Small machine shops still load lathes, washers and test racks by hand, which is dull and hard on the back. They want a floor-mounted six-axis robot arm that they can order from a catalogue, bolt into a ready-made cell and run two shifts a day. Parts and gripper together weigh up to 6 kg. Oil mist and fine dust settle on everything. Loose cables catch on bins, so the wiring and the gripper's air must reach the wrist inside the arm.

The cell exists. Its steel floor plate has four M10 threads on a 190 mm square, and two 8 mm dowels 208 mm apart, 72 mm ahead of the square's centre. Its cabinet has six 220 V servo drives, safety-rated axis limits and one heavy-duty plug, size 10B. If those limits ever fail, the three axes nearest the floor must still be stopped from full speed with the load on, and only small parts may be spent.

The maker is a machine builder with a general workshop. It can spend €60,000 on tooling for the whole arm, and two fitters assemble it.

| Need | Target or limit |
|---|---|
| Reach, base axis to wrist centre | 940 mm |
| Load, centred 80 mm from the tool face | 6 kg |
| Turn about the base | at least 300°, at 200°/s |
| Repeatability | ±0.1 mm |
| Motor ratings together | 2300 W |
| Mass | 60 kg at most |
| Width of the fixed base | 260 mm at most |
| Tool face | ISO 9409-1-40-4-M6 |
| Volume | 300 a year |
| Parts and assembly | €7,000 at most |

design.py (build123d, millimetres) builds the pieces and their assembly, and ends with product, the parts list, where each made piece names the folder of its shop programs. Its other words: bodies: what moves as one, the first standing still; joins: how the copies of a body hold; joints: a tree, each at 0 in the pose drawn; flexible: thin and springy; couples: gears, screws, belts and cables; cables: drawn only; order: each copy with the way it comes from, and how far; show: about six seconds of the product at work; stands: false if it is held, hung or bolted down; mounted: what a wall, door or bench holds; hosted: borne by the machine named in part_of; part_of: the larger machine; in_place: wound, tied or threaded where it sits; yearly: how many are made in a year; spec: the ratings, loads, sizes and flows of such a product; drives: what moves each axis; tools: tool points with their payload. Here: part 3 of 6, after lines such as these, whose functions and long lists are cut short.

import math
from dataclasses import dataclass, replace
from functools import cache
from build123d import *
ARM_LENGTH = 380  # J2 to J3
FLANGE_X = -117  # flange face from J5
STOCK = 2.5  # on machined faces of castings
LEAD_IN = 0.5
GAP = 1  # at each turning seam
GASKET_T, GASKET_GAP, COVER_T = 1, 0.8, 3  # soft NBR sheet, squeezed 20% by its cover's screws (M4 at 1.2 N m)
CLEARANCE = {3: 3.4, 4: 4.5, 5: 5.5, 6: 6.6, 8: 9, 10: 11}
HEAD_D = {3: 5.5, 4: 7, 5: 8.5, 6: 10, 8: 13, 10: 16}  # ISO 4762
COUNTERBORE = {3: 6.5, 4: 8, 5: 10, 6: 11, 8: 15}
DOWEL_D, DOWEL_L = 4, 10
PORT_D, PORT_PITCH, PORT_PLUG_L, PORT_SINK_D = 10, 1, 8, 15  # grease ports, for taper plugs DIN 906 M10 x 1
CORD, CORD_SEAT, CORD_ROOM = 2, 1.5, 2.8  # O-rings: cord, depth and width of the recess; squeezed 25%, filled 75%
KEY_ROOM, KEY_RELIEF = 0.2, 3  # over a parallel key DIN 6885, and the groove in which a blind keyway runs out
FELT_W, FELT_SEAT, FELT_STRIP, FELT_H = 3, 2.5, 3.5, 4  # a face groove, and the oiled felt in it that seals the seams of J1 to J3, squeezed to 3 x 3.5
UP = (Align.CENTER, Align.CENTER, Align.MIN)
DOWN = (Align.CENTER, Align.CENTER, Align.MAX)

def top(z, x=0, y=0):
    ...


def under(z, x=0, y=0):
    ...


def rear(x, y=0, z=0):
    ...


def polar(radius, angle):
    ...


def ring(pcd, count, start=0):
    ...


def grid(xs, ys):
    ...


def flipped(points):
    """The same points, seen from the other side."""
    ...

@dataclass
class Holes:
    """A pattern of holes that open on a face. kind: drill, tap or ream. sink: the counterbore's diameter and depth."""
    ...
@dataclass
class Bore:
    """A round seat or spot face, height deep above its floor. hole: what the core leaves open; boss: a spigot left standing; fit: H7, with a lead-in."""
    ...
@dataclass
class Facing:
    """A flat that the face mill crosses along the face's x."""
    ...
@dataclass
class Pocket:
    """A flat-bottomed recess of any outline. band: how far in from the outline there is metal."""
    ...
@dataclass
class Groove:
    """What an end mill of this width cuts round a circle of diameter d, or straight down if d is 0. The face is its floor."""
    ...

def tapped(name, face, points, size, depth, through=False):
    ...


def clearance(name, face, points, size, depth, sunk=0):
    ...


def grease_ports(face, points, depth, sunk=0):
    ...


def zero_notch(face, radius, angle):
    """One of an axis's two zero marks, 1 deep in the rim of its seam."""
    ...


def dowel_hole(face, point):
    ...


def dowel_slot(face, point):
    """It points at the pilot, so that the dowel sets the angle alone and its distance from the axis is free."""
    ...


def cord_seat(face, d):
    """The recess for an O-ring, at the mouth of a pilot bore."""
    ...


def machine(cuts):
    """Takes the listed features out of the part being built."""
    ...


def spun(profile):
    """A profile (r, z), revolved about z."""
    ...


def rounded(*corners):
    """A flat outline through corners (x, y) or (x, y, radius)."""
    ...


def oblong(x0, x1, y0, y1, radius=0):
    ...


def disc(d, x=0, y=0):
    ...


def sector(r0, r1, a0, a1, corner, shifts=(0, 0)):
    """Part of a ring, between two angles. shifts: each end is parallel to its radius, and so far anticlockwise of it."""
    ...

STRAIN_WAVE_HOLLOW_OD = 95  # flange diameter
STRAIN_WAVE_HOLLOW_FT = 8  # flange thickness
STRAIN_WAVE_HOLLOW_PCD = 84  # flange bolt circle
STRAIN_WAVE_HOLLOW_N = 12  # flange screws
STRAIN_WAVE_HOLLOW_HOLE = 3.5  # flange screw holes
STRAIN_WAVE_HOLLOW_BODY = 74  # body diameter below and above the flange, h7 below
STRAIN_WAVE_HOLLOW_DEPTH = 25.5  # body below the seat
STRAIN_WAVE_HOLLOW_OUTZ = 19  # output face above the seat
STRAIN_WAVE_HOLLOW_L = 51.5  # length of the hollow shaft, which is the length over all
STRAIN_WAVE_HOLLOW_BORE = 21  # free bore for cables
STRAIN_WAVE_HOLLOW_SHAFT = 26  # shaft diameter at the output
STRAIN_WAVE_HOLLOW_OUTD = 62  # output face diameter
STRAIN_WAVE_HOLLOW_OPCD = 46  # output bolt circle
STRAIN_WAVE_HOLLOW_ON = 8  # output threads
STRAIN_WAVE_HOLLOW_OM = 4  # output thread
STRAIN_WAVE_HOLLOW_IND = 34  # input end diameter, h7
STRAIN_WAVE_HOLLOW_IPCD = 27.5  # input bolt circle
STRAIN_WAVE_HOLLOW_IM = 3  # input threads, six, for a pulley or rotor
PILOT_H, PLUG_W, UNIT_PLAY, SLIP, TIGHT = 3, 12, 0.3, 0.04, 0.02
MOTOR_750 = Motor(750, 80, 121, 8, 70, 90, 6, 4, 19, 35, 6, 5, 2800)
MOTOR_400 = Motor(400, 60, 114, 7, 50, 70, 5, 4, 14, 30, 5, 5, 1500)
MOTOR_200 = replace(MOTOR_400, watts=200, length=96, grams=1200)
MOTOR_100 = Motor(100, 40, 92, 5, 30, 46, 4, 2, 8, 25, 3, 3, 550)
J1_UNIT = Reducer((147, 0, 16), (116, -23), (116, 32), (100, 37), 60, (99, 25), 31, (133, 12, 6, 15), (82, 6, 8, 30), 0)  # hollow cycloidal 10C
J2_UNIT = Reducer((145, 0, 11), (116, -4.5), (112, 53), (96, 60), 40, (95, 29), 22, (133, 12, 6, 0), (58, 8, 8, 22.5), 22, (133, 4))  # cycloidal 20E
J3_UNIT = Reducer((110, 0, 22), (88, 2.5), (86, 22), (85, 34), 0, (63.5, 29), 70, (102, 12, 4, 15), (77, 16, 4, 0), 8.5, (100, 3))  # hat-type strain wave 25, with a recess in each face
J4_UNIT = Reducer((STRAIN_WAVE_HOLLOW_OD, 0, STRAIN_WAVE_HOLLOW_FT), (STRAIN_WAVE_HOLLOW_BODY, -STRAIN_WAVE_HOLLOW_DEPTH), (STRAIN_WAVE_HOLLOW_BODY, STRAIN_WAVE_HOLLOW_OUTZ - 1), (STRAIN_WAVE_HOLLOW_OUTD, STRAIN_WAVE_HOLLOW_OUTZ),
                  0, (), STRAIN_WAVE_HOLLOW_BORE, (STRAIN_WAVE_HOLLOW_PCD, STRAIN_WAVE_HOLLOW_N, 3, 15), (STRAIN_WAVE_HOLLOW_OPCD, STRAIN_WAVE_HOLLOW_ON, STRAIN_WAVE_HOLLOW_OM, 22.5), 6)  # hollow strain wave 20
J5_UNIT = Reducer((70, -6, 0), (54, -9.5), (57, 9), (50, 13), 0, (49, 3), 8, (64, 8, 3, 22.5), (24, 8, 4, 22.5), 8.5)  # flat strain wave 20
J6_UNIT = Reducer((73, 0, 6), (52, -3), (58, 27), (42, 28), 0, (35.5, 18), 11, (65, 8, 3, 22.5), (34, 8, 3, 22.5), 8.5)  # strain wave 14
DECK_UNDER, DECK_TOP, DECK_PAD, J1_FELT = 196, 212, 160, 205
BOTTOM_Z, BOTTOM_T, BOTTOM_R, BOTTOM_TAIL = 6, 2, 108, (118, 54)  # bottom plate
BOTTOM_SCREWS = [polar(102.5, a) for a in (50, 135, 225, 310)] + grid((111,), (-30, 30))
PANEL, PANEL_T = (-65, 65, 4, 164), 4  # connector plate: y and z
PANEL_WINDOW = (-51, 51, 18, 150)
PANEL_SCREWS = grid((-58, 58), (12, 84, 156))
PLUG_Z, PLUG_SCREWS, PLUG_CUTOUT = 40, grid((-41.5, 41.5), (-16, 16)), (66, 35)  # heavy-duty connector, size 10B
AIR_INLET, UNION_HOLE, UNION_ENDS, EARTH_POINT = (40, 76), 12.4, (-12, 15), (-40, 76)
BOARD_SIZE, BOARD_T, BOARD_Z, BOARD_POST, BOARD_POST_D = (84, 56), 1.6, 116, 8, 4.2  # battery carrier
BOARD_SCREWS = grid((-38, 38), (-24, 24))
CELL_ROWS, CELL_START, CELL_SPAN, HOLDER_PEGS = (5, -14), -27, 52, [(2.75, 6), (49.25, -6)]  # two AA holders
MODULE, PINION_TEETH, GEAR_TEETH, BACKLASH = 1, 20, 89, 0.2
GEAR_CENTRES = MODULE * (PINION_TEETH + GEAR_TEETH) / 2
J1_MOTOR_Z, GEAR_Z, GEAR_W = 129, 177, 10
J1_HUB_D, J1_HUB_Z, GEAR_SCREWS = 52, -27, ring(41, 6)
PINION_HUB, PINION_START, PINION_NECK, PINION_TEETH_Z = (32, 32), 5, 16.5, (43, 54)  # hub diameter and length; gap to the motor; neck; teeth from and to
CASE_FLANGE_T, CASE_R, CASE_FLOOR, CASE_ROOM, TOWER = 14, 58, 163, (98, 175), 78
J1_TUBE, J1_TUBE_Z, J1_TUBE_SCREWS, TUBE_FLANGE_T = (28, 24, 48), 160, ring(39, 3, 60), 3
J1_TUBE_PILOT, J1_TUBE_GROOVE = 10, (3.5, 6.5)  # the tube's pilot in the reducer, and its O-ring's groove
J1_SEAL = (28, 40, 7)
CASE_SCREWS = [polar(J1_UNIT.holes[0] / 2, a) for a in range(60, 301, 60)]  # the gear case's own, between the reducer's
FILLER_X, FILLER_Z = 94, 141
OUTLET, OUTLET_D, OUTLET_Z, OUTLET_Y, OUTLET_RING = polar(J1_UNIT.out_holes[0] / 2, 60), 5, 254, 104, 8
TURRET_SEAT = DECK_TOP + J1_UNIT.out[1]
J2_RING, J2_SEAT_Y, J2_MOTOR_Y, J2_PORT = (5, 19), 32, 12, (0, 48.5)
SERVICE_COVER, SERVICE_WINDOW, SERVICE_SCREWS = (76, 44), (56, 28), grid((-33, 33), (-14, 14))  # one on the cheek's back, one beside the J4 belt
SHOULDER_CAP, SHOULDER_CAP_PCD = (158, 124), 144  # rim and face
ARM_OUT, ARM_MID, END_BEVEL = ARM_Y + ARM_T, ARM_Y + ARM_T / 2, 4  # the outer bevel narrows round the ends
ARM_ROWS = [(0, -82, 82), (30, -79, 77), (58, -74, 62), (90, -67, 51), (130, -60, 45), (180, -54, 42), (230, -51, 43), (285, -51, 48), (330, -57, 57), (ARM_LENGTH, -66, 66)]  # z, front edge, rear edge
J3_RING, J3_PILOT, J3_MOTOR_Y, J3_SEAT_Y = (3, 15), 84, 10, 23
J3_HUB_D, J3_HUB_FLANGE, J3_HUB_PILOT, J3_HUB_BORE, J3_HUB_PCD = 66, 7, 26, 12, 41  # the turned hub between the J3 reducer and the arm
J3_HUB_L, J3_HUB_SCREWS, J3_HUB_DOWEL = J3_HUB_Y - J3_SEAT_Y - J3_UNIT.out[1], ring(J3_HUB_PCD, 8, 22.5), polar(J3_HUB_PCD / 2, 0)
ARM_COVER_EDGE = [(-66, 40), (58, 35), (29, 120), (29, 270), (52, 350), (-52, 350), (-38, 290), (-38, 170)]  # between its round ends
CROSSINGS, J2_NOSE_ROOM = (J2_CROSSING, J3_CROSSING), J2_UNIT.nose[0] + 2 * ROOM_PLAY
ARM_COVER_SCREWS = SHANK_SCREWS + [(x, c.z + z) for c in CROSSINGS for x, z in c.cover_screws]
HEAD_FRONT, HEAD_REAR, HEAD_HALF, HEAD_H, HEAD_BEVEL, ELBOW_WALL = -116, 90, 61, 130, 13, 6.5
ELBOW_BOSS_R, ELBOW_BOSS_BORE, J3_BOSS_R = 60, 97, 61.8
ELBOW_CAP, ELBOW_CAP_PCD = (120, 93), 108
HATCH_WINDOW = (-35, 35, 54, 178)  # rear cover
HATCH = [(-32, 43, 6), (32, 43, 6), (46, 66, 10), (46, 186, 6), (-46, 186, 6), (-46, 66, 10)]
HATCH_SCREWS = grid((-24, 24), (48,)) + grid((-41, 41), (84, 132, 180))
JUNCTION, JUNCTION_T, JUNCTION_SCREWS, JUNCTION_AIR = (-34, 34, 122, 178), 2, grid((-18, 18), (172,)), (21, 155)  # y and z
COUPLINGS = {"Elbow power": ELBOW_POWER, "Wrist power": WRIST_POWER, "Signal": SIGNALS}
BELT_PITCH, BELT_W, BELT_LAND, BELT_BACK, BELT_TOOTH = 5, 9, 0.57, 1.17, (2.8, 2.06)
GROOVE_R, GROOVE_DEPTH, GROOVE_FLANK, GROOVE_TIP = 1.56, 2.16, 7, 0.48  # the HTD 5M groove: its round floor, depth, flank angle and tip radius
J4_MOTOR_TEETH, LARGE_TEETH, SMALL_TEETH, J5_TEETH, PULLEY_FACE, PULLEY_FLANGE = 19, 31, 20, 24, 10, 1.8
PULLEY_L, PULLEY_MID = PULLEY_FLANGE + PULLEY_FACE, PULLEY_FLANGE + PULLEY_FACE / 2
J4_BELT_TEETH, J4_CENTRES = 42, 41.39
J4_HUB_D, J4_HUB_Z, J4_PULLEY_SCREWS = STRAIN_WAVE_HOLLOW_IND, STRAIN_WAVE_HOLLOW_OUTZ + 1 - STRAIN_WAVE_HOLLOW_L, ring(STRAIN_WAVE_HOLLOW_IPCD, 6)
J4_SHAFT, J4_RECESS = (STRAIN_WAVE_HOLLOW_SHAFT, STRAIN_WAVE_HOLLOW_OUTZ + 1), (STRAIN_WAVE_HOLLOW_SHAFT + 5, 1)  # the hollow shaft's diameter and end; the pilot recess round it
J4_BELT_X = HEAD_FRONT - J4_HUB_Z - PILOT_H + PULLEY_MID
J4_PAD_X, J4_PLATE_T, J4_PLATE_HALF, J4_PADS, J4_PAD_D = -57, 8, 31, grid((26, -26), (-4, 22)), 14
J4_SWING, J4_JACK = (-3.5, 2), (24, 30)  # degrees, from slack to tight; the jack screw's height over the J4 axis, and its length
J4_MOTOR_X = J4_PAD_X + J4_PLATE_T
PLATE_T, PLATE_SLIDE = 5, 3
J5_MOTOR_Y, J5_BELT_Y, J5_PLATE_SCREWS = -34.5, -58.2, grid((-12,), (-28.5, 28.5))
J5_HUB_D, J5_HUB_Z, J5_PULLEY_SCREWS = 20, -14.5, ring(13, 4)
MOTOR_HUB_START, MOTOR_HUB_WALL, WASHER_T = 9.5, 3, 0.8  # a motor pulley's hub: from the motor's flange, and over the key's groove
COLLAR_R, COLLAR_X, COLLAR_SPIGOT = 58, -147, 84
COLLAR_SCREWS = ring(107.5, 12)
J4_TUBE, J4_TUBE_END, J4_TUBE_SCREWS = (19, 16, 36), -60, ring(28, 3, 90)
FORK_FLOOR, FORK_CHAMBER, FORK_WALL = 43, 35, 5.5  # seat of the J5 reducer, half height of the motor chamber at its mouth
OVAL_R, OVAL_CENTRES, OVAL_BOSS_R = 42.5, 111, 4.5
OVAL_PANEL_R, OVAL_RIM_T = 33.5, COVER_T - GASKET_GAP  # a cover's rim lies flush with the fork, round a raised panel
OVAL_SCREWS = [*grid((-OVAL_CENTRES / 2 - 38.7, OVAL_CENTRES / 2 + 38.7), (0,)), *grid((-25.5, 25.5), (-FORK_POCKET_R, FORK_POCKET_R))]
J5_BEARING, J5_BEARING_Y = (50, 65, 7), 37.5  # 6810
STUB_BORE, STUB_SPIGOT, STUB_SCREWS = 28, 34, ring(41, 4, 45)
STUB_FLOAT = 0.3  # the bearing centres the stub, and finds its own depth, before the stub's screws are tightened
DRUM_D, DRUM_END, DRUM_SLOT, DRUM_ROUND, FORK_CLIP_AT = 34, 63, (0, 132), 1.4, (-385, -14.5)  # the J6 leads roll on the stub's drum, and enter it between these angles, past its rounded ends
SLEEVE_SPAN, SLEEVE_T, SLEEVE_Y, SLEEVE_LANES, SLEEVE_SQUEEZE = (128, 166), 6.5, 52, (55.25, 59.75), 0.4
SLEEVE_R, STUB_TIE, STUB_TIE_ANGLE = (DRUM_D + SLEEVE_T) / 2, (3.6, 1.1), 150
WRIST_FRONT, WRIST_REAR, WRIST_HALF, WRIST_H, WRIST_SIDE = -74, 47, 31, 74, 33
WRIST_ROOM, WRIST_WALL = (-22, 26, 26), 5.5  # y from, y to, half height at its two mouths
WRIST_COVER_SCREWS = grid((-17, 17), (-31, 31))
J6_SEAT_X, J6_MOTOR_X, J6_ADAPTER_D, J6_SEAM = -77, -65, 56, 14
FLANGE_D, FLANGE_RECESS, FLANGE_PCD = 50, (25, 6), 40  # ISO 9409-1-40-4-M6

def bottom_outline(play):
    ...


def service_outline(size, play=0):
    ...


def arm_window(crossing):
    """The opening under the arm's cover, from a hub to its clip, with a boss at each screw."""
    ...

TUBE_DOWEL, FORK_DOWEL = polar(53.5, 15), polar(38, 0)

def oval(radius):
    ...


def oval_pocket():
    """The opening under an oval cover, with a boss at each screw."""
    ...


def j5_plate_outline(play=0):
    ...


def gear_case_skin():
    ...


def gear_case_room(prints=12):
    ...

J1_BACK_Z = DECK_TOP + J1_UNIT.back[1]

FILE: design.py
GEAR_CASE_CUTS = [
    Facing("joint face", top(DECK_UNDER, 12), 176, 152, STOCK),
    Bore("gear room", top(CASE_ROOM[1]), CASE_ROOM[0], DECK_UNDER - CASE_ROOM[1]),
    Bore("reducer pilot", top(J1_BACK_Z - 0.5), J1_UNIT.back[0], DECK_UNDER - CORD_SEAT - J1_BACK_Z + 0.5, hole=CASE_ROOM[0], fit=True),
    cord_seat(top(DECK_UNDER), J1_UNIT.back[0]),
    Bore("seal seat", top(CASE_ROOM[1] - J1_SEAL[2]), J1_SEAL[1], J1_SEAL[2], fit=True),
    Bore("way for the cables", top(J1_MOTOR_Z - 3), J1_TUBE[0] + 3, CASE_ROOM[1] - J1_SEAL[2] - J1_MOTOR_Z + 3, fit=True),  # true to the reducer pilot, and the datum of the motor pilot
    clearance("case screws", top(DECK_UNDER), CASE_SCREWS, 6, CASE_FLANGE_T + 3),
    Facing("motor face", under(J1_MOTOR_Z, GEAR_CENTRES), TOWER + 6, TOWER + 6, STOCK),
    Bore("room for the pinion's hub", under(J1_MOTOR_Z + PINION_START + PINION_HUB[1] + 2, GEAR_CENTRES), PINION_HUB[0] + 4, PINION_START + PINION_HUB[1] + 2),
    Bore("room for the pinion's teeth", under(J1_BACK_Z, GEAR_CENTRES), 26, J1_BACK_Z - J1_MOTOR_Z - PINION_START - PINION_HUB[1] - 2),
    Bore("motor pilot", under(J1_MOTOR_Z + PILOT_H + CORD_SEAT, GEAR_CENTRES), MOTOR_750.pilot, PILOT_H + CORD_SEAT, hole=PINION_HUB[0] + 4, fit=True),  # an O-ring lies on its floor
    tapped("motor screws", under(J1_MOTOR_Z, GEAR_CENTRES), MOTOR_750.holes, 6, 14),
    Bore("spot faces", under(DECK_UNDER - CASE_FLANGE_T), 11, 2, hole=CLEARANCE[6], points=CASE_SCREWS),
    grease_ports(rear(FILLER_X + 1), [(0, FILLER_Z)], FILLER_X - GEAR_CENTRES - 12),
]


def make_gear_case():
    with BuildPart() as case:
        add(gear_case_skin())
        add(gear_case_room(), mode=Mode.SUBTRACT)
        machine(GEAR_CASE_CUTS)
    return case.part

def tooth_gaps(teeth, z0, z1):
    """The gaps of an involute spur gear, 20 degrees; a tooth stands on +x."""
    pitch = MODULE * teeth / 2
    base, root, beyond = pitch * math.cos(math.radians(20)), pitch - 1.25 * MODULE, pitch + 1.2 * MODULE
    involute = lambda r: math.tan(a := math.acos(min(base / r, 1))) - a
    half_gap = lambda r: math.degrees((math.pi * MODULE + BACKLASH) / (4 * pitch) + involute(r) - involute(pitch))
    start = max(base, root)
    radii = [start, (start + beyond) / 2 - 0.15, beyond]
    flanks = [[Vector(*polar(r, way * half_gap(r)), z0) for r in radii] for way in (1, -1)]
    floor = [Vector(*polar(root, way * half_gap(start)), z0) for way in (1, -1)] if root < base else []
    straight = [flanks[0][0], *floor, flanks[1][0]]
    edges = [*(Edge.make_three_point_arc(*flank) for flank in flanks), Edge.make_line(flanks[0][-1], flanks[1][-1]), *(Edge.make_line(a, b) for a, b in zip(straight, straight[1:]))]
    gap = Solid.extrude(Face(Wire(edges)), (0, 0, z1 - z0))
    return [Rot(0, 0, 360 * (k + 0.5) / teeth) * gap for k in range(teeth)]


def key_groove(motor, flange_z):
    """The groove in which a hub's blind keyway runs out: its radius, from z and to z. flange_z: the motor's flange, in the hub."""
    end = flange_z + motor.key_span[1] + 1
    return motor.keyway + 0.3, end - KEY_RELIEF, end


def keyed_bore(motor, flange_z, mouth):
    """The inside of a hub, from its end screw's hole to its mouth. The screw draws its floor onto the shaft's end."""
    r, floor, (deep, z0, z1) = motor.shaft / 2, flange_z + motor.shaft_l, key_groove(motor, flange_z)
    return [(CLEARANCE[motor.end_screw] / 2, floor), (r, floor), (r, z1), (deep, z1), (deep, z0), (r, z0), (r, mouth, 0.3)]


def keyway(motor, z0, z1):
    """DIN 6885, on +x."""
    return Solid.make_box(motor.keyway, motor.key, z1 - z0, top(z0, 0, -motor.key / 2))


PINION_SEAT, HOB_ROOM = 45, (5, 6.5)  # of the end screw; the hub's shoulder is bevelled, for the hob to run out
PINION_PROFILE = [(PINION_HUB[0] / 2, 0, LEAD_IN), (PINION_HUB[0] / 2, PINION_HUB[1] - HOB_ROOM[1]), (PINION_HUB[0] / 2 - HOB_ROOM[0], PINION_HUB[1]), (PINION_NECK / 2, PINION_HUB[1]), (PINION_NECK / 2, PINION_TEETH_Z[0]),
                  (MODULE * (PINION_TEETH + 2) / 2, PINION_TEETH_Z[0]), (MODULE * (PINION_TEETH + 2) / 2, PINION_TEETH_Z[1], 0.3), (4.75, PINION_TEETH_Z[1]), (4.75, PINION_SEAT), (CLEARANCE[5] / 2, PINION_SEAT),
                  *keyed_bore(MOTOR_750, -PINION_START, 0)]


def make_pinion():
    with BuildPart() as pinion:
        add(spun(PINION_PROFILE))
        add(keyway(MOTOR_750, 0, key_groove(MOTOR_750, -PINION_START)[1]), mode=Mode.SUBTRACT)
        add(tooth_gaps(PINION_TEETH, PINION_TEETH_Z[0] - 1, PINION_TEETH_Z[1] + 1), mode=Mode.SUBTRACT)
    return pinion.part


GEAR_SEAT = DECK_TOP + J1_HUB_Z - GEAR_Z
GEAR_PROFILE = [(J1_UNIT.bore / 2, 0, LEAD_IN), (MODULE * (GEAR_TEETH + 2) / 2, 0, 0.3), (MODULE * (GEAR_TEETH + 2) / 2, GEAR_W, 0.3), (J1_HUB_D / 2, GEAR_W, LEAD_IN), (J1_HUB_D / 2, GEAR_SEAT), (J1_UNIT.bore / 2, GEAR_SEAT)]
GEAR_CUTS = [clearance("hub screws", under(0), GEAR_SCREWS, 4, GEAR_SEAT, sunk=4)]


def make_turned(profile, cuts=()):
    with BuildPart() as piece:
        add(spun(profile))
        machine(cuts)
    return piece.part


def make_centre_gear():
    with BuildPart() as gear:
        add(make_turned(GEAR_PROFILE, GEAR_CUTS))
        add(tooth_gaps(GEAR_TEETH, -1, GEAR_W + 1), mode=Mode.SUBTRACT)
    return gear.part


# ---------------------------------------------------------------- turned pieces
def sleeve_profile(size, length, pilot=()):
    """A cable tube that hangs from its flange on z = 0. pilot: its outline just under the flange."""
    outer, bore, flange = (d / 2 for d in size)
    return [(bore, -length, 0.4), (outer, -length, 0.7), *(pilot or [(outer, 0)]), (flange, 0), (flange, TUBE_FLANGE_T, LEAD_IN), (bore, TUBE_FLANGE_T, 1.5)]


def grooved_pilot():
    r, floor, (near, far) = (J1_UNIT.bore - SLIP) / 2, J1_UNIT.bore / 2 - CORD_SEAT, J1_TUBE_GROOVE
    return [(J1_TUBE[0] / 2, -J1_TUBE_PILOT), (r, -J1_TUBE_PILOT, LEAD_IN), (r, -far), (floor, -far), (floor, -near), (r, -near), (r, 0)]


J1_TUBE_L = TURRET_SEAT + PILOT_H - J1_TUBE_Z
J1_TUBE_PROFILE = sleeve_profile(J1_TUBE, J1_TUBE_L, grooved_pilot())
J4_TUBE_PROFILE = sleeve_profile(J4_TUBE, J4_TUBE_END - COLLAR_X + PILOT_H)
J1_TUBE_CUTS = [clearance("flange screws", top(TUBE_FLANGE_T), J1_TUBE_SCREWS, 3, TUBE_FLANGE_T)]
J4_TUBE_CUTS = [clearance("flange screws", top(TUBE_FLANGE_T), J4_TUBE_SCREWS, 3, TUBE_FLANGE_T)]


def make_j1_cable_tube():
    return make_turned(J1_TUBE_PROFILE, J1_TUBE_CUTS)


def make_j4_cable_tube():
    return make_turned(J4_TUBE_PROFILE, J4_TUBE_CUTS)


def adapter(unit, motor, flange_t, boss, motor_z, way, sealed=0, play=SLIP, ports=()):
    """A motor adapter: the reducer seats on z = 0, the motor on motor_z. Gives the profile and the holes.
    sealed: the motor's threads are blind and so deep, an O-ring lies on the floor of its pilot, and two sunk screws keep the reducer on."""
    rim, boss, back, pilot, floor = unit.flange[0] / 2, (boss - play) / 2, unit.back[0] / 2, motor.pilot / 2, unit.back[1] - 0.5
    seat = motor_z + PILOT_H + (CORD_SEAT if sealed else 0.5)
    fit = [(back, 0, 0.3), (back, floor)] if floor < 0 else [(back - SLIP / 2, 0), (back - SLIP / 2, floor, 0.3)]  # a recess for the reducer's spigot, or a spigot for its recess
    profile = [(boss, motor_z, LEAD_IN), (boss, -flange_t), (rim, -flange_t, 0.3), (rim, 0, 0.3), *fit, (way / 2, floor), (way / 2, seat), (pilot, seat), (pilot, motor_z, 0.3)]
    holes = [clearance("case screws", under(-flange_t), unit.case_points, unit.holes[2], flange_t), tapped("motor screws", under(motor_z), flipped(motor.holes), motor.screw, sealed or floor - motor_z, not sealed),
             *([clearance("keeper screws", under(-flange_t), flipped(unit.keepers), unit.keeper[1], flange_t, sunk=KEEPER_SINK)] if sealed else [])]
    return profile, holes + [grease_ports(under(motor_z), [point], floor - motor_z) for point in ports]


KEEPER_SINK = 4.5
J2_ADAPTER = adapter(J2_UNIT, MOTOR_750, J2_SEAT_Y - J2_RING[1], J2_UNIT.back[0], J2_MOTOR_Y - J2_SEAT_Y, 36, sealed=9.5, play=3 * SLIP, ports=[J2_PORT])
J3_ADAPTER = adapter(J3_UNIT, MOTOR_400, J3_SEAT_Y - J3_RING[1], J3_PILOT, J3_MOTOR_Y - J3_SEAT_Y, 30, sealed=8.5)
J6_ADAPTER = adapter(J6_UNIT, MOTOR_100, WRIST_FRONT - J6_SEAT_X, J6_ADAPTER_D, J6_SEAT_X - J6_MOTOR_X, 18)  # its faces and threads take liquid gasket


def make_j2_adapter():
    return make_turned(*J2_ADAPTER)


def make_j3_adapter():
    return make_turned(*J3_ADAPTER)


def make_j6_adapter():
    return make_turned(*J6_ADAPTER)


J3_HUB_PROFILE = [(J3_HUB_BORE / 2, -PILOT_H, LEAD_IN), ((J3_UNIT.bore - SLIP) / 2, -PILOT_H, 0.3), ((J3_UNIT.bore - SLIP) / 2, 0), (J3_UNIT.out[0] / 2, 0, 0.3), (J3_UNIT.out[0] / 2, J3_HUB_FLANGE, 0.3), (J3_HUB_D / 2, J3_HUB_FLANGE, 1),
                  (J3_HUB_D / 2, J3_HUB_L, LEAD_IN), ((J3_HUB_PILOT - SLIP) / 2, J3_HUB_L), ((J3_HUB_PILOT - SLIP) / 2, J3_HUB_L + PILOT_H, LEAD_IN), (J3_HUB_BORE / 2, J3_HUB_L + PILOT_H, LEAD_IN)]  # drawn from the reducer's output
J3_HUB_CUTS = [clearance("reducer screws", under(0), J3_UNIT.out_points, 4, J3_HUB_FLANGE), tapped("arm screws", top(J3_HUB_L), J3_HUB_SCREWS, 6, 16.5), dowel_hole(top(J3_HUB_L), J3_HUB_DOWEL)]


def make_j3_output_hub():
    return make_turned(J3_HUB_PROFILE, J3_HUB_CUTS)


COLLAR_L, COLLAR_NOSE = HEAD_FRONT - COLLAR_X, J4_UNIT.out[1] - J4_RECESS[1] + 0.1  # drawn from the J4 reducer's seat
COLLAR_PROFILE = [(J4_UNIT.flange[0] / 2 + 1.5, GAP, LEAD_IN), (COLLAR_R, GAP, LEAD_IN), (COLLAR_R, COLLAR_L, LEAD_IN), ((COLLAR_SPIGOT - SLIP) / 2, COLLAR_L), ((COLLAR_SPIGOT - SLIP) / 2, COLLAR_L + PILOT_H, LEAD_IN),
                  (J4_TUBE[0] / 2 + 0.1, COLLAR_L + PILOT_H, LEAD_IN), (J4_TUBE[0] / 2 + 0.1, J4_SHAFT[1] + GAP), (J4_SHAFT[0] / 2 + GAP, J4_SHAFT[1] + GAP), (J4_SHAFT[0] / 2 + GAP, COLLAR_NOSE), (J4_UNIT.flange[0] / 2 + 1.5, COLLAR_NOSE)]
COLLAR_CUTS = [clearance("output screws", top(COLLAR_L + PILOT_H), J4_UNIT.out_points, 4, COLLAR_L + PILOT_H - J4_UNIT.out[1], sunk=4),
               tapped("cable tube screws", top(COLLAR_L + PILOT_H), J4_TUBE_SCREWS, 3, 6.5),
               tapped("forearm screws", top(COLLAR_L), COLLAR_SCREWS, 4, 9.5),
               dowel_hole(top(COLLAR_L), TUBE_DOWEL),
               zero_notch(under(GAP), COLLAR_R, 180),
               Bore("output seat and spigot", under(J4_UNIT.out[1]), J4_UNIT.flange[0] + 2.5, J4_UNIT.out[1] - COLLAR_NOSE, boss=J4_RECESS[0] - SLIP, fit=True)]


def make_collar():
    return make_turned(COLLAR_PROFILE, COLLAR_CUTS)


STUB_L, STUB_LIP = J5_BEARING_Y + J5_BEARING[2] - WRIST_SIDE, 2  # drawn from the wrist body's side
STUB_PROFILE = [(STUB_BORE / 2, -PILOT_H, 1), ((STUB_SPIGOT - STUB_FLOAT) / 2, -PILOT_H, LEAD_IN), ((STUB_SPIGOT - STUB_FLOAT) / 2, 0), ((J5_BEARING[0] + TIGHT) / 2, 0, LEAD_IN), ((J5_BEARING[0] + TIGHT) / 2, STUB_L), (J5_BEARING[0] / 2 + 2, STUB_L),
                (J5_BEARING[0] / 2 + 2, STUB_L + STUB_LIP, LEAD_IN), (DRUM_D / 2, STUB_L + STUB_LIP), (DRUM_D / 2, DRUM_END - WRIST_SIDE, LEAD_IN), (STUB_BORE / 2, DRUM_END - WRIST_SIDE, LEAD_IN)]
STUB_CUTS = [Pocket("way into the drum", top(STUB_L + STUB_LIP), sector(STUB_BORE / 2 - 6, DRUM_D / 2 + 6, -DRUM_SLOT[1], -DRUM_SLOT[0], 4.5), DRUM_END - WRIST_SIDE - STUB_L - STUB_LIP, band=8),
             clearance("stub screws", top(STUB_L + STUB_LIP), STUB_SCREWS, 3, STUB_L + STUB_LIP, sunk=3.5),
             Holes("hole for the tie", Plane((*polar(DRUM_D / 2, -STUB_TIE_ANGLE), SLEEVE_Y - 1 - WRIST_SIDE), z_dir=(*polar(1, -STUB_TIE_ANGLE), 0)), [(0, 0)], 4.5, (DRUM_D - STUB_BORE) / 2 + 0.5, "drill", True)]


def drum_outline():
    """What the slot leaves of the drum, with both ends rounded."""
    return sector(STUB_BORE / 2, DRUM_D / 2, -DRUM_SLOT[0], 360 - DRUM_SLOT[1], DRUM_ROUND)


def make_j5_stub():
    drum = drum_outline()
    with BuildPart() as stub:
        add(make_turned(STUB_PROFILE, STUB_CUTS))
        with BuildSketch(top(STUB_L + STUB_LIP)):
            Circle(DRUM_D / 2 + 1)
            add(drum, mode=Mode.SUBTRACT)
        extrude(amount=DRUM_END - WRIST_SIDE, mode=Mode.SUBTRACT)
    return stub.part


FLANGE_T, FLANGE_WEB, FLANGE_PILOT, J6_ZERO = J6_SEAT_X - J6_UNIT.out[1] - FLANGE_X, 6, 4, 195  # drawn from the J6 output; the angle of its zero marks
FLANGE_PROFILE = [(0, -FLANGE_PILOT), ((J6_UNIT.bore - SLIP) / 2, -FLANGE_PILOT, LEAD_IN), ((J6_UNIT.bore - SLIP) / 2, 0), (FLANGE_D / 2, 0, LEAD_IN), (FLANGE_D / 2, FLANGE_T, LEAD_IN), (0, FLANGE_T)]
FLANGE_CUTS = [Bore("tool recess", top(FLANGE_T - FLANGE_RECESS[1]), *FLANGE_RECESS, fit=True),  # ISO 9409-1-40-4-M6
               Holes("output screws", top(FLANGE_T), J6_UNIT.out_points, CLEARANCE[3], FLANGE_T, "drill", True, (6, FLANGE_T - FLANGE_WEB)),
               tapped("tool screws", top(FLANGE_T), ring(FLANGE_PCD, 4, 45), 6, 7),
               Holes("tool dowel", top(FLANGE_T), [(0, FLANGE_PCD / 2)], 6, 7, "ream"),
               dowel_slot(under(0), J6_UNIT.dowel),
               zero_notch(under(0), FLANGE_D / 2, -J6_ZERO)]


def make_tool_flange():
    return make_turned(FLANGE_PROFILE, FLANGE_CUTS)


# ---------------------------------------------------------------- pulleys
def pulley_r(teeth):
    return round(teeth * BELT_PITCH / (2 * math.pi) - BELT_LAND, 2)


def pulley_profile(teeth, *bore):
    """One flange on z = 0, the teeth above it."""
    r = pulley_r(teeth)
    return [(r + 2, 0, 0.3), (r + 2, PULLEY_FLANGE), (r, PULLEY_FLANGE), (r, PULLEY_L, 0.3), *bore]


def motor_pulley_profile(teeth, motor, flange_z, sink=0):
    """A keyed cup, with its hub toward the motor. sink: of the end screw's head."""
    mouth, hub, way = flange_z + MOTOR_HUB_START, math.ceil(motor.keyway + MOTOR_HUB_WALL), COUNTERBORE[motor.end_screw] / 2
    recess = [(way, PULLEY_L), (way, PULLEY_L - sink)] if sink else []
    return pulley_profile(teeth, *recess, (CLEARANCE[motor.end_screw] / 2, PULLEY_L - sink), *keyed_bore(motor, flange_z, mouth), (hub, mouth, LEAD_IN), (hub, 0))


J4_FLANGE_Z, J5_FLANGE_Z = J4_BELT_X + PULLEY_MID - J4_MOTOR_X, J5_BELT_Y + PULLEY_MID - J5_MOTOR_Y  # the motors' flanges, from their pulleys
J5_PULLEY_SEAT, J5_PULLEY_SINK, SMALL_PULLEY_SINK = J5_HUB_Z - FORK_FLOOR - J5_BELT_Y + PULLEY_MID, 3.2, 1
SMALL_PULLEY_PROFILE, J4_MOTOR_PULLEY_PROFILE = motor_pulley_profile(SMALL_TEETH, MOTOR_100, J5_FLANGE_Z, SMALL_PULLEY_SINK), motor_pulley_profile(J4_MOTOR_TEETH, MOTOR_200, J4_FLANGE_Z)
LARGE_PULLEY_PROFILE = pulley_profile(LARGE_TEETH, (J4_UNIT.bore / 2, PULLEY_L, 0.3), (J4_UNIT.bore / 2, PILOT_H), (J4_HUB_D / 2, PILOT_H), (J4_HUB_D / 2, 0, LEAD_IN))
J5_PULLEY_PROFILE = pulley_profile(J5_TEETH, (0, PULLEY_L), (0, 0))
LARGE_PULLEY_CUTS = [clearance("hub screws", top(PULLEY_L), J4_PULLEY_SCREWS, 3, PULLEY_L - PILOT_H)]
J5_PULLEY_CUTS = [Bore("hub seat", top(J5_PULLEY_SEAT), J5_HUB_D, PULLEY_L - J5_PULLEY_SEAT, fit=True), clearance("hub screws", under(0), J5_PULLEY_SCREWS, 3, J5_PULLEY_SEAT, sunk=J5_PULLEY_SINK)]


def pulley_outline(teeth):
    """The toothed rim, with a groove on +x."""
    r, spread = pulley_r(teeth), math.tan(math.radians(GROOVE_FLANK))
    apex = r - GROOVE_DEPTH + GROOVE_R - GROOVE_R / math.sin(math.radians(GROOVE_FLANK))
    groove = rounded((apex, 0, GROOVE_R), *((r + 1, way * (r + 1 - apex) * spread) for way in (-1, 1)))
    with BuildSketch(mode=Mode.PRIVATE) as rim:
        Circle(r)
        with PolarLocations(0, teeth):
            add(groove, mode=Mode.SUBTRACT)
        fillet(rim.vertices().filter_by(lambda v: abs(Vector(v).length - r) < 0.01), GROOVE_TIP)
    return rim.face()


def make_pulley(teeth, profile, cuts):
    rim = pulley_outline(teeth)
    with BuildPart() as pulley:
        add(make_turned(profile, cuts))
        with BuildSketch(top(PULLEY_FLANGE)):
            Circle(pulley_r(teeth) + 1)
            add(rim, mode=Mode.SUBTRACT)
        extrude(amount=PULLEY_FACE, mode=Mode.SUBTRACT)
    return pulley.part


def make_motor_pulley(teeth, motor, flange_z, profile):
    with BuildPart() as pulley:
        add(make_pulley(teeth, profile, []))
        add(keyway(motor, flange_z + MOTOR_HUB_START, key_groove(motor, flange_z)[1]), mode=Mode.SUBTRACT)
    return pulley.part


def make_small_pulley():
    return make_motor_pulley(SMALL_TEETH, MOTOR_100, J5_FLANGE_Z, SMALL_PULLEY_PROFILE)


def make_j4_motor_pulley():
    return make_motor_pulley(J4_MOTOR_TEETH, MOTOR_200, J4_FLANGE_Z, J4_MOTOR_PULLEY_PROFILE)


def make_j5_pulley():
    return make_pulley(J5_TEETH, J5_PULLEY_PROFILE, J5_PULLEY_CUTS)


def make_large_pulley():
    return make_pulley(LARGE_TEETH, LARGE_PULLEY_PROFILE, LARGE_PULLEY_CUTS)


# ---------------------------------------------------------------- plates, covers and gaskets
def slot(start, end):
    """A slot for an M4 screw, in which a motor plate moves to tighten its belt."""
    with BuildSketch(mode=Mode.PRIVATE) as outline:
        SlotCenterPoint((Vector(start) + Vector(end)) / 2, end, CLEARANCE[4])
    return outline.face()


def make_plate(outline, thickness, screws=(), size=4, windows=(), cuts=()):
    with BuildPart() as plate:
        with BuildSketch():
            add(outline)
            for window in [*windows, *(disc(CLEARANCE[size], *p) for p in screws)]:
                add(window, mode=Mode.SUBTRACT)
        extrude(amount=thickness)
        machine(cuts)
    return plate.part


def make_bottom_plate():
    return make_plate(bottom_outline(0), BOTTOM_T, BOTTOM_SCREWS)


PANEL_CUTS = [tapped("socket screws", top(PANEL_T, 0, PLUG_Z), PLUG_SCREWS, 4, PANEL_T, True), tapped("earth screw", top(PANEL_T), [EARTH_POINT], 4, PANEL_T, True),
              Holes("board posts", top(PANEL_T, 0, BOARD_Z), BOARD_SCREWS, BOARD_POST_D, PANEL_T, "drill", True)]


def make_connector_plate():
    w, h = PLUG_CUTOUT
    return make_plate(oblong(*PANEL, 4), PANEL_T, PANEL_SCREWS, 4, [oblong(-w / 2, w / 2, PLUG_Z - h / 2, PLUG_Z + h / 2, 2), disc(UNION_HOLE, *AIR_INLET)], PANEL_CUTS)


def make_connector_gasket():
    return make_plate(oblong(*PANEL, 4), GASKET_T, PANEL_SCREWS, 4, [oblong(*PANEL_WINDOW, 10)])


def make_shoulder_gasket():
    return make_plate(disc(SHOULDER_CAP[0] - 1), GASKET_T, ring(SHOULDER_CAP_PCD, 4), 4, [disc(SHOULDER_CAP_PCD - 12)])


def make_elbow_gasket():
    return make_plate(disc(ELBOW_CAP[0] - 1), GASKET_T, ring(ELBOW_CAP_PCD, 4), 4, [disc(ELBOW_BOSS_BORE)])


def arm_cover_outline():
    with BuildSketch(mode=Mode.PRIVATE) as cover:
        add([*(disc(2 * (r - END_BEVEL) - 1, 0, z) for z, _, r in (ARM_ROWS[0], ARM_ROWS[-1])), rounded(*[(x, z, 60) if 60 < z < ARM_LENGTH - 60 else (x, z) for x, z in ARM_COVER_EDGE])])
    return cover.face()


def make_arm_cover():
    return make_plate(arm_cover_outline(), COVER_T, ARM_COVER_SCREWS)


def make_arm_gasket():
    return make_plate(arm_cover_outline(), GASKET_T, ARM_COVER_SCREWS, 4, [arm_window(c) for c in CROSSINGS])


def make_rear_cover():
    return make_plate(rounded(*HATCH), COVER_T, HATCH_SCREWS)


def make_rear_gasket():
    return make_plate(rounded(*HATCH), GASKET_T, HATCH_SCREWS, 4, [oblong(*HATCH_WINDOW, 10)])


def make_junction_bracket():
    y0, y1, z0, z1 = JUNCTION
    return make_plate(rounded((y0, z0, 2), (y1, z0, 2), (y1, z1, 10), (y0, z1, 10)), JUNCTION_T, JUNCTION_SCREWS, 4, [*(c.cutout for c in COUPLINGS.values()), disc(UNION_HOLE, *JUNCTION_AIR)])


def make_service_cover():
    return make_plate(service_outline(SERVICE_COVER), COVER_T, SERVICE_SCREWS)


def make_service_gasket():
    return make_plate(service_outline(SERVICE_COVER), GASKET_T, SERVICE_SCREWS, 4, [service_outline(SERVICE_WINDOW)])


def oval_cover_blank():
    return make_plate(oval(OVAL_R), COVER_T, OVAL_SCREWS)


def make_oval_cover():
    with BuildPart() as cover:
        add(oval_cover_blank())
        with BuildSketch(top(OVAL_RIM_T)):
            add(oval(OVAL_R + 1))
            add(oval(OVAL_PANEL_R), mode=Mode.SUBTRACT)
        extrude(amount=COVER_T, mode=Mode.SUBTRACT)
    return cover.part


def make_oval_gasket():
    return make_plate(oval(OVAL_R), GASKET_T, OVAL_SCREWS, 4, [oval_pocket()])


def wrist_cover_outline():
    return oblong(-WRIST_HALF + 2, WRIST_HALF - 2, -WRIST_H / 2 + 0.5, WRIST_H / 2 - 0.5, 5)


def make_wrist_cover():
    return make_plate(wrist_cover_outline(), COVER_T, WRIST_COVER_SCREWS, 3)


def make_wrist_gasket():
    y0, y1, half = WRIST_ROOM
    return make_plate(wrist_cover_outline(), GASKET_T, WRIST_COVER_SCREWS, 3, [oblong(y0, y1, -half, half, 10)])


J4_PIVOT, *J4_CLAMPS = (Vector(J4_CENTRES + z, y) for y, z in J4_PADS)
J4_PLATE_CUTS = [Bore("motor pilot", top(0), MOTOR_200.pilot, J4_PLATE_T, hole=MOTOR_200.pilot - 2, fit=True),
                 *[Pocket("slot", top(0), slot(*(J4_PIVOT + (point - J4_PIVOT).rotate(Axis.Z, angle) for angle in J4_SWING)), J4_PLATE_T) for point in J4_CLAMPS],
                 Holes("pivot", top(J4_PLATE_T), [(J4_PIVOT.X, J4_PIVOT.Y)], 4.1, J4_PLATE_T, "drill", True),
                 tapped("motor screws", top(J4_PLATE_T), MOTOR_200.holes, MOTOR_200.screw, J4_PLATE_T, True)]
J5_PLATE_CUTS = [tapped("motor screws", top(PLATE_T), flipped(MOTOR_100.holes), 4, PLATE_T, True)]


def j4_plate_blank():
    """Drawn from the motor's axis, with x toward the roll axis."""
    outline = oblong(-J4_PLATE_HALF, J4_CENTRES + J4_PLATE_HALF, -J4_PLATE_HALF, J4_PLATE_HALF, 6)
    return make_plate(outline, J4_PLATE_T, windows=[disc(MOTOR_200.pilot - 2), disc(J4_TUBE[0] + 3, J4_CENTRES)])


def make_j4_motor_plate():
    with BuildPart() as plate:
        add(j4_plate_blank())
        machine(J4_PLATE_CUTS)
    return plate.part


def make_j5_motor_plate():
    slots = [slot((x - PLATE_SLIDE / 2, z), (x + PLATE_SLIDE / 2, z)) for x, z in J5_PLATE_SCREWS]
    return make_plate(j5_plate_outline(), PLATE_T, windows=[disc(MOTOR_100.pilot + 0.2), *slots], cuts=J5_PLATE_CUTS)


def make_battery_board():
    w, h = BOARD_SIZE
    return make_plate(oblong(-w / 2, w / 2, -h / 2, h / 2), BOARD_T, windows=[*(disc(3.2, *p) for p in BOARD_SCREWS), *(disc(2.65, CELL_START + x, row + y) for row in CELL_ROWS for x, y in HOLDER_PEGS)])


# ---------------------------------------------------------------- bought: servo motors
def motor_body(motor, z0, z1, shrink=0):
    """A length of the motor's square body, fluted at the corners for its screws."""
    side = motor.frame - shrink
    with BuildPart() as body:
        with BuildSketch(top(z0)):
            RectangleRounded(side, side, 0.1 * side)
            with PolarLocations(motor.pcd / 2 + motor.frame / 8 - HEAD_D[motor.screw] / 2 + 2, 4, 45):
                Circle(motor.frame / 8 + 2.5, mode=Mode.SUBTRACT)
        extrude(amount=z1 - z0)
    return body.part


def motor_stations(motor):
    """Where the brake and the encoder begin."""
    return -0.58 * motor.length, 22 - motor.length


END_PLUGS, END_PLUG_H = grid((3,), (-13, 0)), 17


def motor_plug(motor, z):
    if not motor.end_plugs:
        with Locations((motor.frame / 2 - 2, 0, z)):
            Box(motor.plug_h + 2, PLUG_W, PLUG_W, align=(Align.MIN, Align.CENTER, Align.CENTER))


@cache
def make_motor_stator(motor):
    brake, _ = motor_stations(motor)
    with BuildPart() as stator:
        with BuildSketch(top(-motor.flange)):
            RectangleRounded(motor.frame, motor.frame, 0.1 * motor.frame)
            Circle(0.66 * motor.frame, mode=Mode.INTERSECT)
            with Locations(*motor.holes):
                Circle(CLEARANCE[motor.screw] / 2, mode=Mode.SUBTRACT)
        extrude(amount=motor.flange)
        add(motor_body(motor, brake, -motor.flange))
        Cylinder(motor.pilot / 2, PILOT_H, align=UP)
        motor_plug(motor, motor.plugs[0])
        with Locations((0, 0, brake + 4)):
            Cylinder(0.26 * motor.frame, -brake - 4 - motor.flange - 4, align=UP, mode=Mode.SUBTRACT)
        Hole(motor.shaft / 2 + 0.05)
    return stator.part


@cache
def make_motor_brake(motor):
    brake, encoder = motor_stations(motor)
    with BuildPart() as case:
        add(motor_body(motor, encoder, brake, 1))
        with Locations((0, 0, (brake + encoder) / 2)):
            Cylinder(0.33 * motor.frame, 3.6, mode=Mode.SUBTRACT)
        Hole(motor.shaft / 2 + 0.05)
    return case.part


@cache
def make_motor_encoder(motor):
    _, encoder = motor_stations(motor)
    with BuildPart() as case:
        add(motor_body(motor, -motor.length, encoder, 2))
        motor_plug(motor, motor.plugs[1])
        if motor.end_plugs:
            with Locations(*[(x, y, -motor.length) for x, y in END_PLUGS]):
                Box(PLUG_W, PLUG_W, END_PLUG_H, align=DOWN)
        with Locations((0, 0, encoder)):
            Cylinder(0.3 * motor.frame, 16, align=DOWN, mode=Mode.SUBTRACT)
    return case.part

@cache
def make_motor_rotor(motor):
    brake, encoder = motor_stations(motor)
    r, drum, plate, code, mid = motor.shaft / 2, 0.26 * motor.frame - 0.5, 0.33 * motor.frame - 0.5, 0.3 * motor.frame - 2, (brake + encoder) / 2
    with BuildPart() as rotor:
        add(spun([(0, encoder - 8), (code, encoder - 8), (code, encoder - 6), (r, encoder - 6), (r, mid - 1.5), (plate, mid - 1.5), (plate, mid + 1.5), (r, mid + 1.5), (r, brake + 4.3), (drum, brake + 4.3),
                  (drum, -motor.flange - 4.3), (r, -motor.flange - 4.3), (r, motor.shaft_l, LEAD_IN), (motor.end_screw / 2, motor.shaft_l), (motor.end_screw / 2, motor.shaft_l - 13), (0, motor.shaft_l - 13)]))
        with Locations((r - 0.1 * motor.key, 0, motor.key_span[0])):
            Box(motor.key, motor.key, motor.key_span[1] - motor.key_span[0], align=UP)
    return rotor.part


# ---------------------------------------------------------------- bought: reducers
J1_SINK, J1_GEAR_Z, BACK_COVER, FACE_RING = 22, 16, 3.3, 2  # the O-ring in a case's face is so much wider than its spigot


def seat_cuts(unit):
    """The O-ring's groove and the keepers' threads in a case that is sealed to its adapter."""
    return [Groove("", under(CORD_SEAT), unit.back[0] + FACE_RING + CORD_ROOM, CORD_ROOM, CORD_SEAT), Holes("", under(0), flipped(unit.keepers), unit.keeper[1], unit.flange[2], "drill", True)]


def make_reducer_case(unit, closed=0):
    """closed: the diameter of the input shaft, where the unit has a back cover with its bearing."""
    (rim, z0, z1), (back, low), (nose, high), (core, web) = unit.flange, unit.back, unit.nose, unit.core
    inner, seat = core / 2 + UNIT_PLAY, unit.out[0] / 2 + UNIT_PLAY
    cover = [(inner, low + 3), (closed / 2 + 0.05, low + 3), (closed / 2 + 0.05, low)] if closed else [(inner, low)]
    with BuildPart() as case:
        add(spun([(back / 2, low, LEAD_IN), (back / 2, z0), (rim / 2, z0), (rim / 2, z1, 0.3), (nose / 2, z1), (nose / 2, high, LEAD_IN), (seat, high), (seat, web), (inner, web), *cover]))
        with Locations(*[(x, y, z0) for x, y in unit.case_points]):
            Cylinder(CLEARANCE[unit.holes[2]] / 2, z1 - z0, align=UP, mode=Mode.SUBTRACT)
        if unit is J2_UNIT:
            machine(seat_cuts(unit))
        if unit is J6_UNIT:  # its zero mark, the seam of its bearing, and the heads of the bearing's own screws
            machine([zero_notch(top(high), nose / 2, J6_ZERO), Groove("", top(J6_SEAM), nose, 1, 0.6)])
            with Locations((0, 0, high)):
                with PolarLocations(nose / 2 - 1.9, 12):
                    Cylinder(1.7, 2, align=UP)
    return case.part


def make_reducer_output(unit, inside=(), cover=0):
    """A cycloidal unit's carrier (inside: its bore, from above), or a strain-wave unit's flexspline on its output disc."""
    (out, face), (core, web), low = unit.out, unit.core, unit.back[1] + cover
    pilot = [(unit.pilot / 2, face), (unit.pilot / 2, face + PILOT_H, LEAD_IN), (unit.bore / 2, face + PILOT_H)] if unit.pilot else [(unit.bore / 2, face)]
    inside = inside or [(unit.bore / 2, web + UNIT_PLAY), (core / 2 - 0.8, web + UNIT_PLAY), (core / 2 - 0.8, low)]
    with BuildPart() as output:
        add(spun([(core / 2, low), (core / 2, web + UNIT_PLAY), (out / 2, web + UNIT_PLAY), (out / 2, face, LEAD_IN), *pilot, *inside]))
        size = unit.out_holes[2]
        if unit is J1_UNIT:  # bolted through from below
            machine([Holes("", under(low), unit.out_points, CLEARANCE[size], face - low, "drill", True, (14, J1_SINK)), Holes("", top(face + PILOT_H), J1_TUBE_SCREWS, 3, 7, "drill", True),
                     Holes("", top(face), [OUTLET], OUTLET_D, face - low, "drill", True)])
        else:
            machine([Holes("", top(face), unit.out_points, size, unit.out_depth, "drill", True)])
        if unit is not J5_UNIT:
            machine([Holes("", top(face), [unit.dowel], DOWEL_D, DOWEL_L / 2, "drill", True)])
    return output.part


def make_j1_output():
    bore, shaft = J1_UNIT.bore / 2, J1_HUB_D / 2 + 0.1
    return make_reducer_output(J1_UNIT, [(bore, J1_UNIT.core[1]), (shaft + 4, J1_UNIT.core[1]), (shaft + 4, J1_GEAR_Z - UNIT_PLAY), (shaft, J1_GEAR_Z - UNIT_PLAY), (shaft, J1_UNIT.back[1])])


def make_j2_output():
    return make_reducer_output(J2_UNIT, [(J2_UNIT.bore / 2, 20.3), (15.3, 20.3), (15.3, J2_UNIT.back[1])])


def make_j3_case():
    """The outer ring of the crossed roller bearing, with the hat-shaped flexspline."""
    (rim, _, high), (recess, brim), (core, lip), race = J3_UNIT.flange, J3_UNIT.back, J3_UNIT.core, J3_UNIT.out[0] / 2 + UNIT_PLAY
    profile = [(recess / 2, 0, 0.3), (rim / 2, 0, 0.3), (rim / 2, high, 0.3), (race, high), (race, brim + 0.8), (core / 2, brim + 0.8), (core / 2, lip), (core / 2 - 0.8, lip), (core / 2 - 0.8, brim), (recess / 2, brim)]
    return make_turned(profile, [clearance("", top(high), J3_UNIT.case_points, J3_UNIT.holes[2], high), *seat_cuts(J3_UNIT)])


def make_j3_output():
    """The bearing's inner ring, with the circular spline. An O-ring lies on the floor of its recess."""
    (out, face), inner, low = J3_UNIT.out, J3_UNIT.core[0] / 2 + UNIT_PLAY, J3_UNIT.back[1] + 0.8 + UNIT_PLAY
    floor = face - PILOT_H - CORD_SEAT
    profile = [(inner, low), (out / 2, low), (out / 2, face, LEAD_IN), (J3_UNIT.bore / 2, face, 0.3), (J3_UNIT.bore / 2, floor), (inner, floor)]
    return make_turned(profile, [Holes("", top(face), J3_UNIT.out_points, J3_UNIT.out_holes[2], J3_UNIT.out_depth, "drill", True)])


def make_j1_input():
    profile = [(J1_UNIT.bore / 2, J1_HUB_Z), (J1_HUB_D / 2, J1_HUB_Z, LEAD_IN), (J1_HUB_D / 2, J1_GEAR_Z), (J1_HUB_D / 2 + 3.8, J1_GEAR_Z), (J1_HUB_D / 2 + 3.8, J1_UNIT.core[1] - UNIT_PLAY), (J1_UNIT.bore / 2, J1_UNIT.core[1] - UNIT_PLAY)]
    return make_turned(profile, [Holes("", under(J1_HUB_Z), GEAR_SCREWS, 4, 10, "drill", True)])


def make_keyed_input(motor, motor_z, outside, seat):
    """An input gear or wave generator on its motor's shaft. outside: its profile, upward; seat: where the end screw's head bears."""
    end, way, start, last = motor_z + motor.shaft_l, CLEARANCE[motor.end_screw] / 2, outside[0][1], outside[-1][1]
    sink = [(HEAD_D[motor.end_screw] / 2 + 0.5, last), (HEAD_D[motor.end_screw] / 2 + 0.5, seat)] if last > seat else []
    with BuildPart() as hub:
        add(spun([(motor.shaft / 2, start), *outside, *sink, (way, seat), (way, end), (motor.shaft / 2, end)]))
        add(keyway(motor, start, end), mode=Mode.SUBTRACT)
    return hub.part


def wave_generator(unit, hub, z0, z1, z2, z3):
    cam = unit.core[0] / 2 - 0.8 - UNIT_PLAY
    return [(hub / 2, z0), (hub / 2, z1), (cam, z1), (cam, z2), (hub / 2, z2), (hub / 2, z3)]


J2_END_SEAT, J3_END_SEAT, J6_END_SEAT = 25, 25, 15


def make_j2_input():
    return make_keyed_input(MOTOR_750, J2_MOTOR_Y - J2_SEAT_Y, [(15, -14), (15, 20), (10.7, 20), (10.7, 44)], J2_END_SEAT)


def make_j3_input():
    return make_keyed_input(MOTOR_400, J3_MOTOR_Y - J3_SEAT_Y, wave_generator(J3_UNIT, 24, -7, 19, 28, J3_UNIT.core[1]), J3_END_SEAT)


def make_j6_input():
    return make_keyed_input(MOTOR_100, J6_SEAT_X - J6_MOTOR_X, wave_generator(J6_UNIT, 14, -7, -1, 7, J6_END_SEAT), J6_END_SEAT)


def make_strain_wave_hollow_housing():
    up = (Align.CENTER, Align.CENTER, Align.MIN)
    with BuildPart() as case:
        with Locations((0, 0, -STRAIN_WAVE_HOLLOW_DEPTH)):
            Cylinder(STRAIN_WAVE_HOLLOW_BODY / 2, STRAIN_WAVE_HOLLOW_DEPTH + STRAIN_WAVE_HOLLOW_OUTZ - 1, align=up)
        chamfer(case.edges().filter_by(GeomType.CIRCLE), 0.8)
        Cylinder(STRAIN_WAVE_HOLLOW_OD / 2, STRAIN_WAVE_HOLLOW_FT, align=up)
        with Locations((0, 0, STRAIN_WAVE_HOLLOW_FT)):
            with PolarLocations(STRAIN_WAVE_HOLLOW_PCD / 2, STRAIN_WAVE_HOLLOW_N):
                Hole(STRAIN_WAVE_HOLLOW_HOLE / 2, STRAIN_WAVE_HOLLOW_FT)
        with BuildSketch(Plane.XY.offset(0.2 * STRAIN_WAVE_HOLLOW_DEPTH - STRAIN_WAVE_HOLLOW_DEPTH)):  # joint of the input cover
            Circle(STRAIN_WAVE_HOLLOW_BODY / 2 + 1)
            Circle(STRAIN_WAVE_HOLLOW_BODY / 2 - 0.4, mode=Mode.SUBTRACT)
        extrude(amount=0.5, mode=Mode.SUBTRACT)
        with Locations((0, 0, -STRAIN_WAVE_HOLLOW_DEPTH)):
            with PolarLocations(0.43 * STRAIN_WAVE_HOLLOW_BODY, 6, start_angle=30):  # sunk screws of the cover
                Cylinder(0.035 * STRAIN_WAVE_HOLLOW_BODY, 4, mode=Mode.SUBTRACT)
        with Locations((0, 0, 2)):  # the output turns in here, on its rollers
            Cylinder(STRAIN_WAVE_HOLLOW_OUTD / 2 + 0.45, STRAIN_WAVE_HOLLOW_OUTZ, align=up, mode=Mode.SUBTRACT)
        Hole(STRAIN_WAVE_HOLLOW_SHAFT / 2 + 0.45)
    return case.part


def make_strain_wave_hollow_output():
    with BuildPart() as disc:
        with Locations((0, 0, 2.3)):
            Cylinder(STRAIN_WAVE_HOLLOW_OUTD / 2, STRAIN_WAVE_HOLLOW_OUTZ - 2.3, align=(Align.CENTER, Align.CENTER, Align.MIN))
        chamfer(disc.edges().filter_by(GeomType.CIRCLE), 0.5)
        with Locations((0, 0, STRAIN_WAVE_HOLLOW_OUTZ)):
            with PolarLocations(STRAIN_WAVE_HOLLOW_OPCD / 2, STRAIN_WAVE_HOLLOW_ON):
                Hole(STRAIN_WAVE_HOLLOW_OM / 2, 1.5 * STRAIN_WAVE_HOLLOW_OM)
            Cylinder(STRAIN_WAVE_HOLLOW_SHAFT / 2 + 2.5, 2, mode=Mode.SUBTRACT)  # seat of the shaft's seal
        Hole(STRAIN_WAVE_HOLLOW_SHAFT / 2 + 0.45)
    return disc.part


def make_strain_wave_hollow_input_shaft():
    low, up = STRAIN_WAVE_HOLLOW_OUTZ + 1 - STRAIN_WAVE_HOLLOW_L, (Align.CENTER, Align.CENTER, Align.MIN)
    with BuildPart() as shaft:
        with Locations((0, 0, low)):
            Cylinder(STRAIN_WAVE_HOLLOW_SHAFT / 2, STRAIN_WAVE_HOLLOW_L, align=up)
            Cylinder(STRAIN_WAVE_HOLLOW_IND / 2, -STRAIN_WAVE_HOLLOW_DEPTH - 0.4 - low, align=up)
        with Locations((0, 0, low)):
            with PolarLocations(STRAIN_WAVE_HOLLOW_IPCD / 2, 6):
                Cylinder(STRAIN_WAVE_HOLLOW_IM / 2, 9, mode=Mode.SUBTRACT)
        Hole(STRAIN_WAVE_HOLLOW_BORE / 2)
        chamfer(shaft.faces().sort_by(Axis.Z)[-1].edges(), 0.5)
    return shaft.part


def make_j5_input():
    profile = [(0, J5_HUB_Z), *wave_generator(J5_UNIT, J5_HUB_D, J5_HUB_Z, -5, 1.5, J5_UNIT.core[1]), (0, J5_UNIT.core[1])]
    return make_turned(profile, [Holes("", under(J5_HUB_Z), J5_PULLEY_SCREWS, 3, 8, "drill", True)])


# ---------------------------------------------------------------- bought: belts, bearing, seals, fittings
def make_belt(teeth, n1, n2, centres):
    """An HTD 5M belt round pulleys of n1 teeth at the origin and n2 teeth along +x."""
    r1, r2 = (n * BELT_PITCH / (2 * math.pi) for n in (n1, n2))
    lean = math.asin((r1 - r2) / centres)
    first, run = r1 * (math.pi / 2 + lean), centres * math.cos(lean)

    def point(s, h):  # s along the belt from the far side of the first pulley, h outside the pitch line
        if s > teeth * BELT_PITCH / 2:
            return flipped([point(teeth * BELT_PITCH - s, h)])[0]
        if s < first:
            return -(r1 + h) * math.cos(s / r1), (r1 + h) * math.sin(s / r1)
        if s < first + run:
            return (r1 + h) * math.sin(lean) + (s - first) * math.cos(lean), (r1 + h) * math.cos(lean) - (s - first) * math.sin(lean)
        turn = math.pi / 2 - lean - (s - first - run) / r2
        return centres + (r2 + h) * math.cos(turn), (r2 + h) * math.sin(turn)

    land, (width, height) = 0.05 - BELT_LAND, BELT_TOOTH
    rounds = [[point(k * BELT_PITCH + u, h) for u, h in ((-width / 2, land), (0, land - height), (width / 2, land))] for k in range(teeth)]
    a, b = point(first, BELT_BACK), point(first + run, BELT_BACK)
    with BuildPart() as belt:
        with BuildSketch():
            with BuildLine():
                Line(a, b)
                ThreePointArc(b, (centres + r2 + BELT_BACK, 0), (b[0], -b[1]))
                Line((b[0], -b[1]), (a[0], -a[1]))
                ThreePointArc((a[0], -a[1]), (-r1 - BELT_BACK, 0), a)
            make_face()
            with BuildLine():
                for tooth, following in zip(rounds, rounds[1:] + rounds[:1]):
                    ThreePointArc(*tooth)
                    Line(tooth[-1], following[0])
            make_face(mode=Mode.SUBTRACT)
        extrude(amount=BELT_W / 2, both=True)
    return belt.part


def make_bearing_ring(outer):
    bore, outside, width = J5_BEARING
    r0, r1 = (bore / 2 + 3.3, outside / 2) if outer else (bore / 2, bore / 2 + 3.2)
    return make_turned([(r0, 0, 0.2), (r1, 0, 0.2), (r1, width, 0.2), (r0, width, 0.2)])


def make_lip_seal():
    shaft, outside, width = J1_SEAL[0] / 2, J1_SEAL[1] / 2, J1_SEAL[2]
    return make_turned([(shaft + 1.5, 0), (outside, 0, 0.4), (outside, width, 0.4), (outside - 1.5, width), (outside - 1.5, 2), (shaft + 2.4, 2), (shaft + 2.4, width - 0.5), (shaft + 1.5, width - 0.5), (shaft, 0.72 * width), (shaft + 1.5, 2)])


@cache
def make_o_ring(bore):
    with BuildPart() as cord:
        Torus((bore + CORD) / 2, CORD / 2)
    return cord.part


def make_grease_plug():
    with BuildPart() as plug:  # its thread tapers 1:16, and is drawn plain at the major diameter
        add(spun([(0, -PORT_PLUG_L), (PORT_D / 2, -PORT_PLUG_L, 0.6), (PORT_D / 2, 0, 0.6), (0, 0)]))
        with BuildSketch():
            RegularPolygon(2.5, 6, major_radius=False)
        extrude(amount=-PORT_PLUG_L / 2, mode=Mode.SUBTRACT)
    return plug.part


def make_pin(d, length):
    return make_turned([(0, 0), (d / 2, 0, d / 10), (d / 2, length, d / 10), (0, length)])


def make_felt_ring(d):
    """It stands on its groove's floor, pinched between the walls."""
    return make_plate(disc(d + FELT_STRIP), FELT_H, windows=[disc(d - FELT_STRIP)])
